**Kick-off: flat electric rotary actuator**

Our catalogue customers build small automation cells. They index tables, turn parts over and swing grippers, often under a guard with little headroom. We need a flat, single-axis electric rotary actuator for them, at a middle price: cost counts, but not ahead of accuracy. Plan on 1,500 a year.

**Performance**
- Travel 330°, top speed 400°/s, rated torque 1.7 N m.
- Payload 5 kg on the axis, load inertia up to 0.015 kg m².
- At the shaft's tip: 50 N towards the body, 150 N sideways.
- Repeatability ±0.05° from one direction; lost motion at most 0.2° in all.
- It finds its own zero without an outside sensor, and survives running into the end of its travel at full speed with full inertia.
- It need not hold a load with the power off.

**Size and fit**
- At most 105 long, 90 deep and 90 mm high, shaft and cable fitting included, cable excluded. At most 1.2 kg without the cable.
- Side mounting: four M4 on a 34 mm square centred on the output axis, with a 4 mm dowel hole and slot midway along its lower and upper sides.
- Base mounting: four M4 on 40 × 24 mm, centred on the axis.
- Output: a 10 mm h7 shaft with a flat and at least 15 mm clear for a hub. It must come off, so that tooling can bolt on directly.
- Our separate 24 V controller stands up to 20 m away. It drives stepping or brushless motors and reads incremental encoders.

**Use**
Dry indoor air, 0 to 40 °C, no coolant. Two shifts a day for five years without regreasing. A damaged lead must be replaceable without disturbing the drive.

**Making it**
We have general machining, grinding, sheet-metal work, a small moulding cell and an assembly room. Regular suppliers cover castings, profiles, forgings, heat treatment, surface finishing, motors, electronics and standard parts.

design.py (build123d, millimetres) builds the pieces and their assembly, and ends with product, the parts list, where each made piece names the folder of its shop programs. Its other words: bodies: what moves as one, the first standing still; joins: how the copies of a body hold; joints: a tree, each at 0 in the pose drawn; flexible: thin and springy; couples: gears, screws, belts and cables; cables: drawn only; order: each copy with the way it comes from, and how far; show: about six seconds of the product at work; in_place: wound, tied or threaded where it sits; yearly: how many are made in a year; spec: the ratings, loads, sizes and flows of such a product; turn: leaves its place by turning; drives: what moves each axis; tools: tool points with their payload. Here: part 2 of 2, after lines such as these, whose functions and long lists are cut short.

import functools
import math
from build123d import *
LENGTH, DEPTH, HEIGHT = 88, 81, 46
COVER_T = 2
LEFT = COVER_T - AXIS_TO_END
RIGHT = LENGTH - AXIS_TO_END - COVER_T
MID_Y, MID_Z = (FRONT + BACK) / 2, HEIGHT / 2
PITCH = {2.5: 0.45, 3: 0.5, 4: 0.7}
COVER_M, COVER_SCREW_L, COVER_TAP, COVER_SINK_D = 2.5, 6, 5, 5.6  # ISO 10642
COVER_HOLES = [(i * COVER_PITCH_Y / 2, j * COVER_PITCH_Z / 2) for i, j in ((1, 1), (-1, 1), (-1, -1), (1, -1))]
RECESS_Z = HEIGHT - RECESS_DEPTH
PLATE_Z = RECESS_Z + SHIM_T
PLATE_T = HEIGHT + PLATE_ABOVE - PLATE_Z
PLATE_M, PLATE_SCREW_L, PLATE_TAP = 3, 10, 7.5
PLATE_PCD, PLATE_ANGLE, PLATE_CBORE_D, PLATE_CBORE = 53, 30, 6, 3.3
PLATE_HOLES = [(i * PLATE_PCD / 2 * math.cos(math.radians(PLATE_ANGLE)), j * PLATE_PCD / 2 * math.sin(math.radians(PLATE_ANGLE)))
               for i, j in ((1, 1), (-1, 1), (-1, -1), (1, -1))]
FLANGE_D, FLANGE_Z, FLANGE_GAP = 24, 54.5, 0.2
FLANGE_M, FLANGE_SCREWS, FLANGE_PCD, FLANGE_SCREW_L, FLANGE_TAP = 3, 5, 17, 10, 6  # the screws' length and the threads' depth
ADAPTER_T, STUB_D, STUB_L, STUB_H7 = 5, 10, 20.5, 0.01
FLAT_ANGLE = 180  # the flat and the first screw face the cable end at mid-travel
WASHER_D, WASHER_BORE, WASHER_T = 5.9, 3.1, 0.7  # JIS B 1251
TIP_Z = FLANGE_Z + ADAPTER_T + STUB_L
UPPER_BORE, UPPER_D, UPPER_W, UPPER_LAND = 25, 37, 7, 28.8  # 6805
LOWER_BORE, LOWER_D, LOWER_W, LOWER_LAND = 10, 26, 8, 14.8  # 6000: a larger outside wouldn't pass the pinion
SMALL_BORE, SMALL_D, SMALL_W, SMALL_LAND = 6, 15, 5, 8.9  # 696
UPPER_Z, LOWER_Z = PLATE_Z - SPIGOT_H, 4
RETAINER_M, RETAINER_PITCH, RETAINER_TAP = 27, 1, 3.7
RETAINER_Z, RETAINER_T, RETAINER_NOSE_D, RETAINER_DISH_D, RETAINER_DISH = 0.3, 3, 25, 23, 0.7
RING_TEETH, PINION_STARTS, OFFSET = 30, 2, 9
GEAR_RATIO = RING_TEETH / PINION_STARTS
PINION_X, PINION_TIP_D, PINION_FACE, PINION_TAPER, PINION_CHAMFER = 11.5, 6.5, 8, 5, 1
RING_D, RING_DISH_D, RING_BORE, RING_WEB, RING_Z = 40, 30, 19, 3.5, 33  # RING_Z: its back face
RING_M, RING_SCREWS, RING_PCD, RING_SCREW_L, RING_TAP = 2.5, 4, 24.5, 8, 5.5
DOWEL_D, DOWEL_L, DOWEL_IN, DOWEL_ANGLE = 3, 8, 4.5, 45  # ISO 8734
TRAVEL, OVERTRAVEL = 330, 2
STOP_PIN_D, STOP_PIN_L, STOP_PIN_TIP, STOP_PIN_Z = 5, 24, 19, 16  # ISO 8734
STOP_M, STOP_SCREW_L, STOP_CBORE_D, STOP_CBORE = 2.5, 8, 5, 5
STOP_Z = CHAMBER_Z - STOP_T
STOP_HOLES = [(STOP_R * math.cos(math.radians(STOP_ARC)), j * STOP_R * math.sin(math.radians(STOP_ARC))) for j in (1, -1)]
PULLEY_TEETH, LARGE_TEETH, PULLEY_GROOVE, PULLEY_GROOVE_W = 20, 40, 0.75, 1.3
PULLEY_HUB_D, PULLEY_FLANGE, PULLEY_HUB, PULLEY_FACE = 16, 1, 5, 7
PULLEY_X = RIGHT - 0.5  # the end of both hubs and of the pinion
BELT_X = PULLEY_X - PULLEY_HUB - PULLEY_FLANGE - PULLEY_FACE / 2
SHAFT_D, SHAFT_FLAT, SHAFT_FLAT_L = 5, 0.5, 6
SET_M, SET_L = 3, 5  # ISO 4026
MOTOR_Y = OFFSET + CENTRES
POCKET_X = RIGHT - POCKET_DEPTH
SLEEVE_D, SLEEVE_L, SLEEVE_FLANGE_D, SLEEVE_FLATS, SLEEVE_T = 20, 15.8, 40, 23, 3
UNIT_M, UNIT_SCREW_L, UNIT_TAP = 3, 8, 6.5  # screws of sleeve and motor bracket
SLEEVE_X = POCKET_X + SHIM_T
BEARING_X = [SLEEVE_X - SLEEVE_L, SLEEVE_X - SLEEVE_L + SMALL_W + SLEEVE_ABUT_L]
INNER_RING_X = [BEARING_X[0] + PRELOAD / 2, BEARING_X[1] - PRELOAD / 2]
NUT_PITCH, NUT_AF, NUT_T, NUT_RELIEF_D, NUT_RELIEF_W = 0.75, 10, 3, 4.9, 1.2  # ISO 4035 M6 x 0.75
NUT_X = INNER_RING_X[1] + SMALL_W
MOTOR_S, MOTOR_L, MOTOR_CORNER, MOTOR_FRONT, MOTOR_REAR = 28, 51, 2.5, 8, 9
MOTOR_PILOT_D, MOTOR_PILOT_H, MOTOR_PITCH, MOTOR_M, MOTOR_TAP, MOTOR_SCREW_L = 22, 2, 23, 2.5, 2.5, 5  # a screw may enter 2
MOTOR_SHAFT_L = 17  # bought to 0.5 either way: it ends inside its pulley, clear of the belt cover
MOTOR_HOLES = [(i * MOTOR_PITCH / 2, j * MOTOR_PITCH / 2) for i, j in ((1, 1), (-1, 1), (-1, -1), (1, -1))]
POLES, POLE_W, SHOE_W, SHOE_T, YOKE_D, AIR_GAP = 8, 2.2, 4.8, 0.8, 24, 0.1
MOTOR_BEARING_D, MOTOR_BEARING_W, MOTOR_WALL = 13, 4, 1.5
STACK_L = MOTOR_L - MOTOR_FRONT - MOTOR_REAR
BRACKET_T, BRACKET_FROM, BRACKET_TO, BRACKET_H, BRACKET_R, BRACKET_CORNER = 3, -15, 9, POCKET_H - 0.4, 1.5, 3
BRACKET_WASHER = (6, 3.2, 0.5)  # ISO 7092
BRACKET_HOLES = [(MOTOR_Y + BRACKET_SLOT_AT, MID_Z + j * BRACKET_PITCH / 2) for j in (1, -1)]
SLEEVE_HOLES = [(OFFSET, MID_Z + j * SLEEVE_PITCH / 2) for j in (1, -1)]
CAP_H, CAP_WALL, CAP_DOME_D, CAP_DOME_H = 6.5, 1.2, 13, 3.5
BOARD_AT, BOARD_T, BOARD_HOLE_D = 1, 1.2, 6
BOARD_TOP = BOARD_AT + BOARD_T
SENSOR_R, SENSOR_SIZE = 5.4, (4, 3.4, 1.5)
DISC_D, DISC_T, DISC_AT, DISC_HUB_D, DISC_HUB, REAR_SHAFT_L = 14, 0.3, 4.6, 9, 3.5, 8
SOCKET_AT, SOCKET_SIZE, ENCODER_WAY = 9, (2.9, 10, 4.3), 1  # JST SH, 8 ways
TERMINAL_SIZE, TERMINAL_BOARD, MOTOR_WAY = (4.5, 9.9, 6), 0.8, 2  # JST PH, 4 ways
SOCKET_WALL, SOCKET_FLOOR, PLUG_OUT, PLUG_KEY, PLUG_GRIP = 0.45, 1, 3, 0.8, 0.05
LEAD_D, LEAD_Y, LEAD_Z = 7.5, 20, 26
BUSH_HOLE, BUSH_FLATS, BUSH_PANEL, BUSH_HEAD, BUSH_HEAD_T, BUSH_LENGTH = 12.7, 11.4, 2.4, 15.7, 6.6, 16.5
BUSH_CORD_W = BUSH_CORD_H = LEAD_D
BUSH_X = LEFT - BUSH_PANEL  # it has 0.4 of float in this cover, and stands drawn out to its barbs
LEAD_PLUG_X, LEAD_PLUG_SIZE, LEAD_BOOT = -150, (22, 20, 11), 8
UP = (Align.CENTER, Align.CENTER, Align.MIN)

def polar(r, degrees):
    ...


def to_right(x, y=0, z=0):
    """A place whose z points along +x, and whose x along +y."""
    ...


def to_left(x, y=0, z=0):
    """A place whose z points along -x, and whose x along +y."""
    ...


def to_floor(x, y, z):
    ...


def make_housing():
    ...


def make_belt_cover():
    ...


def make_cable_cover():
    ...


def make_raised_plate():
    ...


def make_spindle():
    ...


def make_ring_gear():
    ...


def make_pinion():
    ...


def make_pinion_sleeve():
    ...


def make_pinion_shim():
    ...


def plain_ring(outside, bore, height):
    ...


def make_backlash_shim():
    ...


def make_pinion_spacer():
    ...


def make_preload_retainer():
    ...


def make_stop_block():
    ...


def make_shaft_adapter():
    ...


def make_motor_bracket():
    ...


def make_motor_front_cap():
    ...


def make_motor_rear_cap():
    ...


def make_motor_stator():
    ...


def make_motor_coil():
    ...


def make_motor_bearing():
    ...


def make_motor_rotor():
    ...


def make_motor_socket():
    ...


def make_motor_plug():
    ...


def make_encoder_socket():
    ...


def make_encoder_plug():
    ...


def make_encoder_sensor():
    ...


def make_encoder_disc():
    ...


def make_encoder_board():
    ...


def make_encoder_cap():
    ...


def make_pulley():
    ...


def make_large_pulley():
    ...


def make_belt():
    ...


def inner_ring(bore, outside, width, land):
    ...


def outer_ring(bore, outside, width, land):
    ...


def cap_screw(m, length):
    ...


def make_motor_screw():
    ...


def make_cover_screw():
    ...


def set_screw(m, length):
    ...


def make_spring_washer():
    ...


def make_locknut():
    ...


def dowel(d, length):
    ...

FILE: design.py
def make_strain_relief():
    tail, corner = BUSH_LENGTH - BUSH_HEAD_T, min(BUSH_CORD_W, BUSH_CORD_H) / 2 - 0.01
    with BuildPart() as bushing:
        Cylinder(BUSH_HOLE / 2 - 0.1, BUSH_PANEL + 0.1, align=(Align.CENTER, Align.CENTER, Align.MAX))
        with Locations((0, 0, -tail)):
            Cone(BUSH_HOLE / 2 - 0.9, BUSH_HOLE / 2 + 0.5, tail - BUSH_PANEL - 0.1, align=(Align.CENTER, Align.CENTER, Align.MIN))  # snaps behind the panel
        Box(2 * BUSH_HOLE, BUSH_FLATS - 0.2, 2 * BUSH_LENGTH, mode=Mode.INTERSECT)
        with BuildSketch():
            Circle(BUSH_HEAD / 2)
            Rectangle(BUSH_HEAD, BUSH_FLATS + 2.4, mode=Mode.INTERSECT)
        extrude(amount=BUSH_HEAD_T)
        fillet(bushing.faces().sort_by(Axis.Z)[-1].edges(), 0.8)
        with BuildSketch(Plane.XY.offset(-tail)):
            RectangleRounded(BUSH_CORD_W, BUSH_CORD_H, corner)
        extrude(amount=BUSH_LENGTH, mode=Mode.SUBTRACT)
        for y, z in ((0.5, -tail), (-0.5, -0.35 * tail), (0.5, 0.4 * BUSH_HEAD_T)):
            with BuildSketch(Plane.XY.offset(z)):
                with Locations((0, y)):
                    RectangleRounded(BUSH_CORD_W, BUSH_CORD_H, corner)
            extrude(amount=0.4 * tail, mode=Mode.SUBTRACT)  # what stays between are the ridges that bend and grip the cord
        with Locations((0, 0, -tail)):
            Box(2 * BUSH_HOLE, 0.3, tail, align=(Align.CENTER, Align.CENTER, Align.MIN), mode=Mode.SUBTRACT)  # split between the halves
        with Locations((0, 0, 0)):
            Box(BUSH_HEAD, 0.3, BUSH_HEAD_T, align=(Align.MAX, Align.CENTER, Align.MIN), mode=Mode.SUBTRACT)  # the other side of the head is the hinge
    return bushing.part


def make_lead_plug():
    length, width, height = LEAD_PLUG_SIZE
    with BuildPart() as shell:
        with BuildSketch(Plane.XY.offset(LEAD_BOOT)):
            RectangleRounded(width, height, 1.5)
        extrude(amount=length)
        Cone(LEAD_D / 2 + 0.5, height / 2 - 0.3, LEAD_BOOT, align=UP)
        with BuildSketch(Plane.XY.offset(LEAD_BOOT + length)):
            with GridLocations(2.5, 4, 7, 2):
                Rectangle(1.6, 2)
        extrude(amount=-length / 3, mode=Mode.SUBTRACT)
        with Locations((0, -height / 2, LEAD_BOOT + length / 2)):
            Box(width / 3, 3, length * 0.7)  # latch and key
    return shell.part


# Places
MOTOR_AT = to_right(POCKET_X, MOTOR_Y, MID_Z)
STACK_AT = MOTOR_AT * Location((0, 0, -MOTOR_FRONT - STACK_L))
MOTOR_REAR_X = POCKET_X - MOTOR_L
SOCKETS_X = MOTOR_REAR_X - CAP_H
ENCODER_AT = to_left(MOTOR_REAR_X, MOTOR_Y, MID_Z) * Location((0, 0, 0), 90)  # its socket below, the motor's above
TERMINAL_Z = MID_Z + MOTOR_S / 2 + TERMINAL_BOARD + TERMINAL_SIZE[0] / 2
TERMINAL_AT = to_left(SOCKETS_X + TERMINAL_SIZE[2], MOTOR_Y, TERMINAL_Z) * Location((0, 0, 0), -90)
PULLEYS_AT = [to_left(PULLEY_X, OFFSET, MID_Z), to_left(PULLEY_X, MOTOR_Y, MID_Z)]
SET_SCREWS_AT = [Location((SHAFT_D / 2 - SHAFT_FLAT + SET_L, 0, PULLEY_HUB / 2), (0, 90, 0)), Location((0, SHAFT_D / 2 + SET_L, PULLEY_HUB / 2), (-90, 0, 0))]
RING_AT = to_floor(0, 0, RING_Z)
FLANGE_SCREWS_AT = PolarLocations(FLANGE_PCD / 2, FLANGE_SCREWS, FLAT_ANGLE).locations
COVERS_AT = [to_left(LEFT, MID_Y, MID_Z) * Location((0, 0, 0), 180), to_right(RIGHT, MID_Y, MID_Z)]
UPPER = (UPPER_BORE, UPPER_D, UPPER_W, UPPER_LAND)
LOWER = (LOWER_BORE, LOWER_D, LOWER_W, LOWER_LAND)
SMALL = (SMALL_BORE, SMALL_D, SMALL_W, SMALL_LAND)

if __name__ == "__main__":
    coil, motor_bearing, pulley_screw = make_motor_coil(), make_motor_bearing(), set_screw(SET_M, SET_L)
    small_inner, small_outer = inner_ring(*SMALL), outer_ring(*SMALL)
    washer, cover_screw = make_spring_washer(), make_cover_screw()
    adapter_screw, plate_screw = cap_screw(FLANGE_M, FLANGE_SCREW_L), cap_screw(PLATE_M, PLATE_SCREW_L)
    ring_screw, stop_screw = cap_screw(RING_M, RING_SCREW_L), cap_screw(STOP_M, STOP_SCREW_L)
    unit_screw, motor_screw, plain_washer = cap_screw(UNIT_M, UNIT_SCREW_L), make_motor_screw(), plain_ring(*BRACKET_WASHER)
    assembly = Compound(children=[
        Location((0, 0, 0)) * make_housing(),  # Housing-1
        COVERS_AT[0] * make_cable_cover(),  # Cable cover-1
        COVERS_AT[1] * make_belt_cover(),  # Belt cover-1
        *[at * Location((x, y, COVER_T)) * cover_screw for at in COVERS_AT for x, y in COVER_HOLES],  # Cover screw
        Location((0, 0, PLATE_Z)) * make_raised_plate(),  # Raised plate-1
        *[Location((x, y, PLATE_Z + PLATE_T - PLATE_CBORE)) * plate_screw for x, y in PLATE_HOLES],  # Plate screw
        Location((0, 0, LOWER_Z)) * make_spindle(),  # Spindle-1
        RING_AT * make_ring_gear(),  # Ring gear-1
        *[RING_AT * Location((0, 0, RING_WEB)) * at * ring_screw for at in PolarLocations(RING_PCD / 2, RING_SCREWS).locations],  # Ring screw
        RING_AT * Location((*polar(RING_PCD / 2, DOWEL_ANGLE), -DOWEL_IN)) * dowel(DOWEL_D, DOWEL_L),  # Ring dowel-1
        to_right(STOP_PIN_TIP - STOP_PIN_L, 0, STOP_PIN_Z) * dowel(STOP_PIN_D, STOP_PIN_L),  # Stop pin-1
        Location((0, 0, STOP_Z), 180) * make_stop_block(),  # Stop block-1
        *[to_floor(-x, y, STOP_CBORE) * stop_screw for x, y in STOP_HOLES],  # Stop screw
        Location((0, 0, UPPER_Z)) * inner_ring(*UPPER),  # Upper bearing inner ring-1
        Location((0, 0, UPPER_Z)) * outer_ring(*UPPER),  # Upper bearing outer ring-1
        Location((0, 0, RECESS_Z)) * make_backlash_shim(),  # Backlash shim-1
        Location((0, 0, LOWER_Z)) * inner_ring(*LOWER),  # Lower bearing inner ring-1
        Location((0, 0, LOWER_Z)) * outer_ring(*LOWER),  # Lower bearing outer ring-1
        Location((0, 0, RETAINER_Z)) * make_preload_retainer(),  # Preload retainer-1
        Location((0, 0, FLANGE_Z), FLAT_ANGLE) * make_shaft_adapter(),  # Shaft adapter-1
        *[Location((0, 0, FLANGE_Z + ADAPTER_T)) * at * washer for at in FLANGE_SCREWS_AT],  # Spring washer
        *[Location((0, 0, FLANGE_Z + ADAPTER_T + WASHER_T)) * at * adapter_screw for at in FLANGE_SCREWS_AT],  # Adapter screw
        to_right(PINION_X, OFFSET, MID_Z) * make_pinion(),  # Pinion-1
        *[to_right(x, OFFSET, MID_Z) * small_inner for x in INNER_RING_X],  # Pinion bearing inner ring
        *[to_right(x, OFFSET, MID_Z) * small_outer for x in BEARING_X],  # Pinion bearing outer ring
        to_right(INNER_RING_X[0] + SMALL_W, OFFSET, MID_Z) * make_pinion_spacer(),  # Pinion spacer-1
        to_right(NUT_X, OFFSET, MID_Z) * make_locknut(),  # Locknut-1
        to_right(SLEEVE_X, OFFSET, MID_Z) * make_pinion_sleeve(),  # Pinion sleeve-1
        to_right(POCKET_X, OFFSET, MID_Z) * make_pinion_shim(),  # Pinion shim-1
        *[to_right(SLEEVE_X + SLEEVE_T, y, z) * unit_screw for y, z in SLEEVE_HOLES],  # Sleeve screw
        PULLEYS_AT[0] * make_large_pulley(),  # Large pulley-1
        PULLEYS_AT[1] * make_pulley(),  # Pulley-1
        *[at * place * pulley_screw for at in PULLEYS_AT for place in SET_SCREWS_AT],  # Set screw
        to_right(BELT_X, OFFSET, MID_Z) * make_belt(),  # Belt-1
        MOTOR_AT * make_motor_bracket(),  # Motor bracket-1
        *[to_right(POCKET_X + BRACKET_T, y, z) * plain_washer for y, z in BRACKET_HOLES],  # Bracket washer
        *[to_right(POCKET_X + BRACKET_T + BRACKET_WASHER[2], y, z) * unit_screw for y, z in BRACKET_HOLES],  # Bracket screw
        *[MOTOR_AT * Location((x, y, BRACKET_T)) * motor_screw for x, y in MOTOR_HOLES],  # Motor screw
        MOTOR_AT * make_motor_front_cap(),  # Motor front cap-1
        STACK_AT * make_motor_stator(),  # Motor stator-1
        *[STACK_AT * at * coil for at in PolarLocations(0, POLES).locations],  # Motor coil
        ENCODER_AT * make_motor_rear_cap(),  # Motor rear cap-1
        *[at * Location((0, 0, -MOTOR_WALL - MOTOR_BEARING_W)) * motor_bearing for at in (MOTOR_AT, ENCODER_AT)],  # Motor bearing
        MOTOR_AT * make_motor_rotor(),  # Motor rotor-1
        TERMINAL_AT * make_motor_socket(),  # Motor socket-1
        TERMINAL_AT * make_motor_plug(),  # Motor plug-1
        ENCODER_AT * Location((0, 0, BOARD_AT)) * make_encoder_board(),  # Encoder board-1
        ENCODER_AT * Location((0, SENSOR_R, BOARD_TOP)) * make_encoder_sensor(),  # Encoder sensor-1
        ENCODER_AT * Location((SOCKET_AT, 0, BOARD_TOP)) * make_encoder_socket(),  # Encoder socket-1
        ENCODER_AT * Location((SOCKET_AT, 0, BOARD_TOP)) * make_encoder_plug(),  # Encoder plug-1
        ENCODER_AT * Location((0, 0, DISC_AT)) * make_encoder_disc(),  # Encoder disc-1
        ENCODER_AT * make_encoder_cap(),  # Encoder cap-1
        to_left(BUSH_X, LEAD_Y, LEAD_Z) * Location((0, 0, 0), 90) * make_strain_relief(),  # Strain relief-1
        to_left(LEAD_PLUG_X, LEAD_Y, LEAD_PLUG_SIZE[2] / 2) * make_lead_plug(),  # Lead plug-1
    ])


def copies(name, count):
    return [f"{name}-{k + 1}" for k in range(count)]


def made(folder, material, finish, **more):
    return {"folder": folder, "material": material, "finish": finish, **more}


def screw(m, length, finish="black steel"):
    return {"bought": f"ISO4762 M{m}x{length}", "finish": finish}


def thread(m, start, end, pitch=None, male=False):
    return {"male": male, "d": m, "pitch": pitch or PITCH[m], "from": list(start), "to": list(end)}


def put(names, way, travel):
    return {"put": [names] if isinstance(names, str) else names, "from": way, "travel": travel}


def bearing(name, k=1):
    return [f"{name} inner ring-{k}", f"{name} outer ring-{k}"]


def cores(d, colours, route):
    """Cores side by side along a route of (middle, direction, step from one core to the next)."""
    ways = [k - (len(colours) - 1) / 2 for k in range(len(colours))]
    return [{"d": d, "finish": f"{colour} plastic",
             "through": [["frame", list(Vector(middle) + way * Vector(step)), direction] for middle, direction, step in route]}
            for way, colour in zip(ways, colours)]


X_PLUS, X_MINUS, Y_PLUS, Z_PLUS, Z_MINUS = [1, 0, 0], [-1, 0, 0], [0, 1, 0], [0, 0, 1], [0, 0, -1]
MOTOR = f"NEMA stepper motor 11 with line-driver encoder of 200 lines and index, 28 x 51 + 10, D shaft 5 x {MOTOR_SHAFT_L}, 0.12 N m, 1.2 A, 2.9 ohm"
MOTOR_PARTS = ["Motor front cap-1", "Motor stator-1", "Motor rear cap-1", "Motor rotor-1", "Motor socket-1", *copies("Motor coil", POLES),
               *copies("Motor bearing", 2), "Encoder board-1", "Encoder sensor-1", "Encoder socket-1", "Encoder disc-1", "Encoder cap-1"]
SET_THREADS = [thread(SET_M, (*polar(SHAFT_D / 2, a), PULLEY_HUB / 2), (*polar(PULLEY_HUB_D / 2, a), PULLEY_HUB / 2)) for a in (0, 90)]
JACKET_X, PLUGS_X, CORE_BEND = BUSH_X + BUSH_LENGTH - BUSH_HEAD_T, SOCKETS_X - PLUG_OUT, 3.5


def branch(side, z, d, way):
    """One branch of the lead: from the jacket's end up or down round the strain relief, then along the cover to its plug at this height."""
    start, cover = LEAD_Z + side * 1.5, PLUGS_X - CORE_BEND
    return [((JACKET_X, LEAD_Y, start), X_PLUS, (0, d, 0)),
            ((JACKET_X + CORE_BEND, LEAD_Y, start + side * CORE_BEND), [0, 0, side], (0, d, 0)),
            ((JACKET_X + CORE_BEND, LEAD_Y, z - side * CORE_BEND), [0, 0, side], (0, d, 0)),
            ((JACKET_X, LEAD_Y, z), X_MINUS, (0, d, 0)),
            ((cover, LEAD_Y + 2 * CORE_BEND, z), Y_PLUS, (0, d, d)),
            ((cover, MOTOR_Y - CORE_BEND, z), Y_PLUS, (0, way, d / 2)),
            ((PLUGS_X, MOTOR_Y, z), X_PLUS, (0, way, 0))]


product = {
    "name": "Flat rotary actuator, 330 degrees, 30:1",
    "yearly": 1500,
    "pieces": {
        "Housing": made("housing", "aluminium 6063-T6", "anodised aluminium",
                        threads=[thread(RETAINER_M, (0, 0, 0), (0, 0, RETAINER_TAP), RETAINER_PITCH)]),
        "Cable cover": made("cable_cover", "aluminium 5052-H32", "anodised aluminium"),
        "Belt cover": made("belt_cover", "aluminium 5052-H32", "anodised aluminium"),
        "Raised plate": made("raised_plate", "aluminium 6061-T6", "anodised aluminium"),
        "Spindle": made("spindle", "alloy steel 42CrMo4", "blackened steel"),
        "Shaft adapter": made("shaft_adapter", "steel C45", "blackened steel"),
        "Ring gear": made("ring_gear", "case-hardening steel 16MnCr5", "steel"),
        "Pinion": made("pinion", "case-hardening steel 16MnCr5", "steel"),
        "Pinion sleeve": made("pinion_sleeve", "free-cutting steel 11SMnPb30", "blackened steel"),
        "Pinion spacer": made("pinion_spacer", "free-cutting steel 11SMnPb30", "steel"),
        "Pinion shim": made("pinion_shim", "stainless steel 304", "stainless steel"),
        "Backlash shim": made("backlash_shim", "stainless steel 304", "stainless steel"),
        "Preload retainer": made("preload_retainer", "free-cutting steel 11SMnPb30", "blackened steel",
                                 threads=[thread(RETAINER_M, (0, 0, 0), (0, 0, RETAINER_T), RETAINER_PITCH, male=True)]),
        "Stop block": made("stop_block", "case-hardening steel 16MnCr5", "steel"),
        "Motor bracket": made("motor_bracket", "aluminium 5052-H32", "aluminium"),
        "Motor front cap": {"bought": MOTOR, "material": "die-cast aluminium", "finish": "aluminium", "grams": 12,
                            "threads": [thread(MOTOR_M, (x, y, 0), (x, y, -MOTOR_TAP)) for x, y in MOTOR_HOLES]},
        "Motor rear cap": {"bought": MOTOR, "material": "die-cast aluminium", "finish": "aluminium", "grams": 11},
        "Motor stator": {"bought": MOTOR, "material": "laminated steel", "finish": "black paint", "grams": 102},
        "Motor coil": {"bought": MOTOR, "material": "copper", "finish": "copper", "grams": 2.5},
        "Motor rotor": {"bought": MOTOR, "material": "steel", "finish": "ground steel", "grams": 50},
        "Motor bearing": {"bought": MOTOR, "material": "bearing steel", "finish": "steel", "grams": 2.3},
        "Motor socket": {"bought": MOTOR, "material": "PA6", "finish": "white plastic", "grams": 0.6},
        "Encoder board": {"bought": MOTOR, "material": "FR4", "finish": "green plastic", "grams": 1.6},
        "Encoder sensor": {"bought": MOTOR, "material": "epoxy", "finish": "black plastic", "grams": 0.05},
        "Encoder socket": {"bought": MOTOR, "material": "PA6", "finish": "white plastic", "grams": 0.2},
        "Encoder disc": {"bought": MOTOR, "material": "stainless steel", "finish": "chrome", "grams": 1.4},
        "Encoder cap": {"bought": MOTOR, "material": "PBT-GF30", "finish": "black plastic", "grams": 2.7},
        "Motor plug": {"bought": "JST PH crimp plug, 4 ways, 2 A", "material": "PA6", "finish": "white plastic", "grams": 0.3},
        "Encoder plug": {"bought": "JST SH crimp plug, 8 ways, 1 A", "material": "PA6", "finish": "white plastic", "grams": 0.2},
        "Pulley": {"bought": "timing pulley GT2, 20 teeth, 6 mm belt, bore 5, 14 long", "material": "aluminium 6061", "finish": "aluminium",
                   "grams": 4.9, "threads": SET_THREADS},
        "Large pulley": {"bought": "timing pulley GT2, 40 teeth, without flanges, 6 mm belt, bore 5, 14 long", "material": "aluminium 6061",
                         "finish": "aluminium", "grams": 13, "threads": SET_THREADS},
        "Belt": {"bought": "timing belt round-tooth 2 mm, 6 wide, endless, 120 long, 60 teeth", "material": "rubber", "finish": "black rubber",
                 "grams": 0.9, "flexible": True},
        "Upper bearing inner ring": {"bought": "BEARING 6805"},
        "Upper bearing outer ring": {"bought": "BEARING 6805"},
        "Lower bearing inner ring": {"bought": "BEARING 6000"},
        "Lower bearing outer ring": {"bought": "BEARING 6000"},
        "Pinion bearing inner ring": {"bought": "BEARING 696"},
        "Pinion bearing outer ring": {"bought": "BEARING 696"},
        "Locknut": {"bought": f"ISO4035 M{SMALL_BORE}x{NUT_PITCH}"},
        "Ring dowel": {"bought": "hardened dowel pin 3 m6 x 8, steel, ISO 8734", "material": "hardened steel, 60 HRC", "finish": "ground steel", "grams": 0.44},
        "Stop pin": {"bought": "hardened dowel pin 5 m6 x 24, steel, ISO 8734", "material": "hardened steel, 60 HRC", "finish": "ground steel", "grams": 3.7},
        "Spring washer": {"bought": "spring lock washer M3, JIS B 1251, 3.1 x 5.9 x 0.7", "material": "spring steel", "finish": "black steel", "grams": 0.1},
        "Bracket washer": {"bought": "small plain washer M3, ISO 7092, 3.2 x 6 x 0.5", "material": "steel", "finish": "zinc steel", "grams": 0.08},
        "Adapter screw": screw(FLANGE_M, FLANGE_SCREW_L),
        "Plate screw": screw(PLATE_M, PLATE_SCREW_L, "zinc steel"),
        "Ring screw": screw(RING_M, RING_SCREW_L),
        "Stop screw": screw(STOP_M, STOP_SCREW_L),
        "Sleeve screw": screw(UNIT_M, UNIT_SCREW_L),
        "Bracket screw": screw(UNIT_M, UNIT_SCREW_L),
        "Motor screw": {"bought": f"ISO7380 M{MOTOR_M}x{MOTOR_SCREW_L}", "finish": "black steel"},
        "Cover screw": {"bought": f"ISO10642 M{COVER_M}x{COVER_SCREW_L}", "finish": "zinc steel"},
        "Set screw": {"bought": f"ISO4026 M{SET_M}x{SET_L}", "finish": "black steel"},
        "Strain relief": {"bought": "strain relief bushing, hole 12.7 x 11.4, round cord 7.2", "material": "PA6", "finish": "black plastic", "grams": 1.61},
        "Lead plug": {"bought": "latching cable plug, 14 ways, 2.5 mm pitch, 3 A", "material": "PA6", "finish": "black plastic", "grams": 7},
    },
    "bodies": {
        "frame": ["Housing-1"],
        "output": ["Spindle-1", "Ring gear-1", *copies("Ring screw", RING_SCREWS), "Ring dowel-1", "Stop pin-1", "Upper bearing inner ring-1",
                   "Lower bearing inner ring-1", "Shaft adapter-1", *copies("Spring washer", FLANGE_SCREWS), *copies("Adapter screw", FLANGE_SCREWS)],
        "pinion": ["Pinion-1", *copies("Pinion bearing inner ring", 2), "Pinion spacer-1", "Locknut-1", "Large pulley-1", "Set screw-1", "Set screw-2"],
        "rotor": ["Motor rotor-1", "Encoder disc-1", "Pulley-1", "Set screw-3", "Set screw-4"],
    },
    "joins": [
        ["Upper bearing inner ring-1", "Spindle-1", "press"],
        ["Upper bearing outer ring-1", "Raised plate-1", "press"],
        ["Lower bearing inner ring-1", "Spindle-1", "press"],
        ["Pinion bearing inner ring-1", "Pinion-1", "press"],
        ["Pinion bearing inner ring-2", "Pinion-1", "press"],
        ["Ring dowel-1", "Spindle-1", "press"],
        ["Stop pin-1", "Spindle-1", "press"],
        # Locking compound, in the threads that turn or hold a preload; the other screws without a spring washer get it too
        ["Preload retainer-1", "Housing-1", "glue"],
        ["Locknut-1", "Pinion-1", "glue"],
        *[[name, "Spindle-1", "glue"] for name in copies("Ring screw", RING_SCREWS)],
        *[[name, ("Large pulley-1", "Pulley-1")[k // 2], "glue"] for k, name in enumerate(copies("Set screw", 4))],
        # The two plugs hold by their contacts' springs and a detent, and pull out by hand
        ["Encoder plug-1", "Encoder socket-1", "press"],
        ["Motor plug-1", "Motor socket-1", "press"],
        ["Strain relief-1", "Cable cover-1", "snap"],
    ],
    "joints": [
        {"name": "turn", "type": "hinge", "on": "frame", "moves": "output", "at": [0, 0, UPPER_Z + UPPER_W / 2], "axis": Z_PLUS, "range": [-TRAVEL / 2, TRAVEL / 2]},
        {"name": "pinion", "type": "hinge", "on": "frame", "moves": "pinion", "at": [BEARING_X[0] + SMALL_W / 2, OFFSET, MID_Z], "axis": X_PLUS},
        {"name": "rotor", "type": "hinge", "on": "frame", "moves": "rotor", "at": [POCKET_X - MOTOR_WALL, MOTOR_Y, MID_Z], "axis": X_PLUS},
    ],
    # The flanks leave 0.12 degree of play at the output and the belt 0.02, of the 0.1 either way that the lost motion may be.
    "couples": [
        {"follows": "pinion", "drive": "turn", "ratio": -GEAR_RATIO, "between": ["Pinion-1", "Ring gear-1"]},
        {"follows": "rotor", "drive": "pinion", "ratio": LARGE_TEETH / PULLEY_TEETH, "between": ["Pulley-1", "Large pulley-1"], "belt": "Belt-1"},
    ],
    # Commutated from its encoder at 1.2 A rms, the motor turns slowly with 0.096 N m, four fifths of its holding torque.
    # At a lead angle of 15 degrees the mesh passes 0.79 (friction 0.1), or 0.73 from rest (0.15); belt and bearings 0.93.
    # 0.096 x 30 x 0.79 x 0.93 = 2.1 N m, and 1.95 from rest. At 2000 rpm, 400 degrees a second, about 1 N m is left.
    "drives": [{"joint": "turn", "by": ["Motor stator-1", "Motor rotor-1"], "rated": 1.7, "peak": 1.9, "speed": 400, "brake": False}],
    "tools": [{"on": "Shaft adapter-1", "at": [0, 0, TIP_Z], "payload_kg": 5}],
    # The controller stands apart and holds the driver and the emergency stop, which cuts the motor rail and leaves the encoder on.
    # Motor rail: its 24 V chopper, 1.2 A rms and 1.7 A at the crest -> lead plug -> four 0.2 mm2 cores (A, /A, B, /B) -> motor plug, 2 A a way.
    # Encoder rail: its 5 V, 0.1 A -> lead plug -> two cores -> encoder plug -> sensor and line driver.
    # Encoder signals: three pairs (A, B, index) -> its RS-422 inputs. The shield is earthed there. No brake; no wire crosses the joint.
    "cables": [
        {"d": LEAD_D, "finish": "black rubber", "through": [
            ["frame", [JACKET_X, LEAD_Y, LEAD_Z], X_MINUS],
            ["frame", [BUSH_X - BUSH_HEAD_T, LEAD_Y, LEAD_Z], X_MINUS],
            ["frame", [-90, LEAD_Y, LEAD_Z - 1.5], [-1, 0, -0.06]],
            ["frame", [LEAD_PLUG_X, LEAD_Y, LEAD_PLUG_SIZE[2] / 2], X_MINUS]]},
        *cores(1.1, ("black", "green", "red", "blue"), branch(1, TERMINAL_Z, 1.1, MOTOR_WAY)),
        *cores(0.6, ("red", "black", "yellow", "orange", "green", "grey", "white", "blue"), branch(-1, MID_Z - SOCKET_AT, 0.6, ENCODER_WAY)),
    ],
    "order": [
        put("Housing-1", Z_PLUS, 10),
        put("Stop block-1", Z_PLUS, 45),
        put(copies("Stop screw", 2), Z_MINUS, 20),
        {"group": "pinion unit", "steps": [  # pinion and ring gear come lapped together, and stay a pair
            put("Pinion-1", X_PLUS, 10),
            put(bearing("Pinion bearing", 1), X_PLUS, 40),
            put("Pinion spacer-1", X_PLUS, 35),  # ground to the gauged gap between this unit's inner rings, less 0.01
            put("Pinion sleeve-1", X_PLUS, 40),
            put(bearing("Pinion bearing", 2), X_PLUS, 30),
            put("Locknut-1", X_PLUS, 25),
            put("Large pulley-1", X_PLUS, 20),
            put("Set screw-1", Y_PLUS, 10),
            put("Set screw-2", Z_MINUS, 10),
            put("Pinion shim-1", X_MINUS, 35)]},  # the grade that brings the pinion's small end to its place
        put("@pinion unit", X_PLUS, 55),
        put(copies("Sleeve screw", 2), X_PLUS, 30),
        {"group": "output unit", "steps": [
            put("Spindle-1", Z_PLUS, 10),
            put("Ring dowel-1", Z_MINUS, 35),
            put("Ring gear-1", Z_MINUS, 35),
            put(copies("Ring screw", RING_SCREWS), Z_MINUS, 35),
            put("Stop pin-1", X_PLUS, 25),
            put(bearing("Lower bearing"), Z_MINUS, 20),
            put(bearing("Upper bearing"), Z_PLUS, 20),
            put("Raised plate-1", Z_PLUS, 20)]},
        # The output unit is first tried on the thickest shim, preloaded, and its play read over the whole travel with the pinion held.
        # It lifts out whole for the grade that leaves 0.06 to 0.16 degree: one grade is 0.04 degree.
        put("Backlash shim-1", Z_PLUS, 10),
        put("@output unit", Z_PLUS, 50),  # with 4 g of extreme-pressure grease on the teeth
        put(copies("Plate screw", 4), Z_PLUS, 25),
        put("Preload retainer-1", Z_MINUS, 15),  # 0.5 N m, for a preload of 150 N; locked once the shim is right
        {"group": "motor unit", "steps": [
            put(MOTOR_PARTS, X_PLUS, 10),
            put("Motor bracket-1", X_PLUS, 25),
            put(copies("Motor screw", 4), X_PLUS, 25),
            put("Pulley-1", X_PLUS, 20),  # set by gauge from the motor's face
            put("Set screw-3", Y_PLUS, 10),
            put("Set screw-4", Z_MINUS, 10)]},
        put("@motor unit", X_PLUS, 85),
        put(copies("Bracket washer", 2), X_PLUS, 25),
        put(copies("Bracket screw", 2), X_PLUS, 30),  # tightened once the belt is on, at 9 N a span
        {"put": ["Belt-1"], "in_place": "wound"},  # looped over the small pulley's flange and slid onto the large one, with the index clear of the stop
        put(["Motor plug-1", "Encoder plug-1", "Lead plug-1"], X_MINUS, 15),  # a finished, tested lead; its two small plugs pass the cover's hole first
        put("Cable cover-1", X_MINUS, 15),  # it slides along the lead
        put(copies("Cover screw", 8)[:4], X_MINUS, 15),
        put("Strain relief-1", X_MINUS, 15),  # its halves close round the lead
        put("Belt cover-1", X_PLUS, 15),
        put(copies("Cover screw", 8)[4:], X_PLUS, 15),
        put("Shaft adapter-1", Z_PLUS, 15),
        put(copies("Spring washer", FLANGE_SCREWS), Z_PLUS, 25),
        put(copies("Adapter screw", FLANGE_SCREWS), Z_PLUS, 35),
    ],
    "show": [
        {"move": {"turn": -TRAVEL / 2}, "seconds": 1.2},
        {"move": {"turn": -55}, "seconds": 0.8},
        {"move": {"turn": 55}, "seconds": 0.8},
        {"move": {"turn": TRAVEL / 2}, "seconds": 0.8},
        {"move": {"turn": -TRAVEL / 2}, "seconds": 1.6},
        {"move": {"turn": 0}, "seconds": 1},
    ],
    "spec": {
        "size": [None, DEPTH, TIP_Z],
        "grams": 935,
        "volts": 24,
        "loads": [  # bolted down by the four M4 in its side or its base
            {"joint": "turn", "newton_metres": 1.7},
            {"on": "Shaft adapter-1", "newtons": 50, "way": Z_MINUS, "at": [0, 0, TIP_Z]},
            {"on": "Shaft adapter-1", "newtons": 150, "way": [0, 1, 0], "at": [0, 0, TIP_Z]},
        ],
    },
}
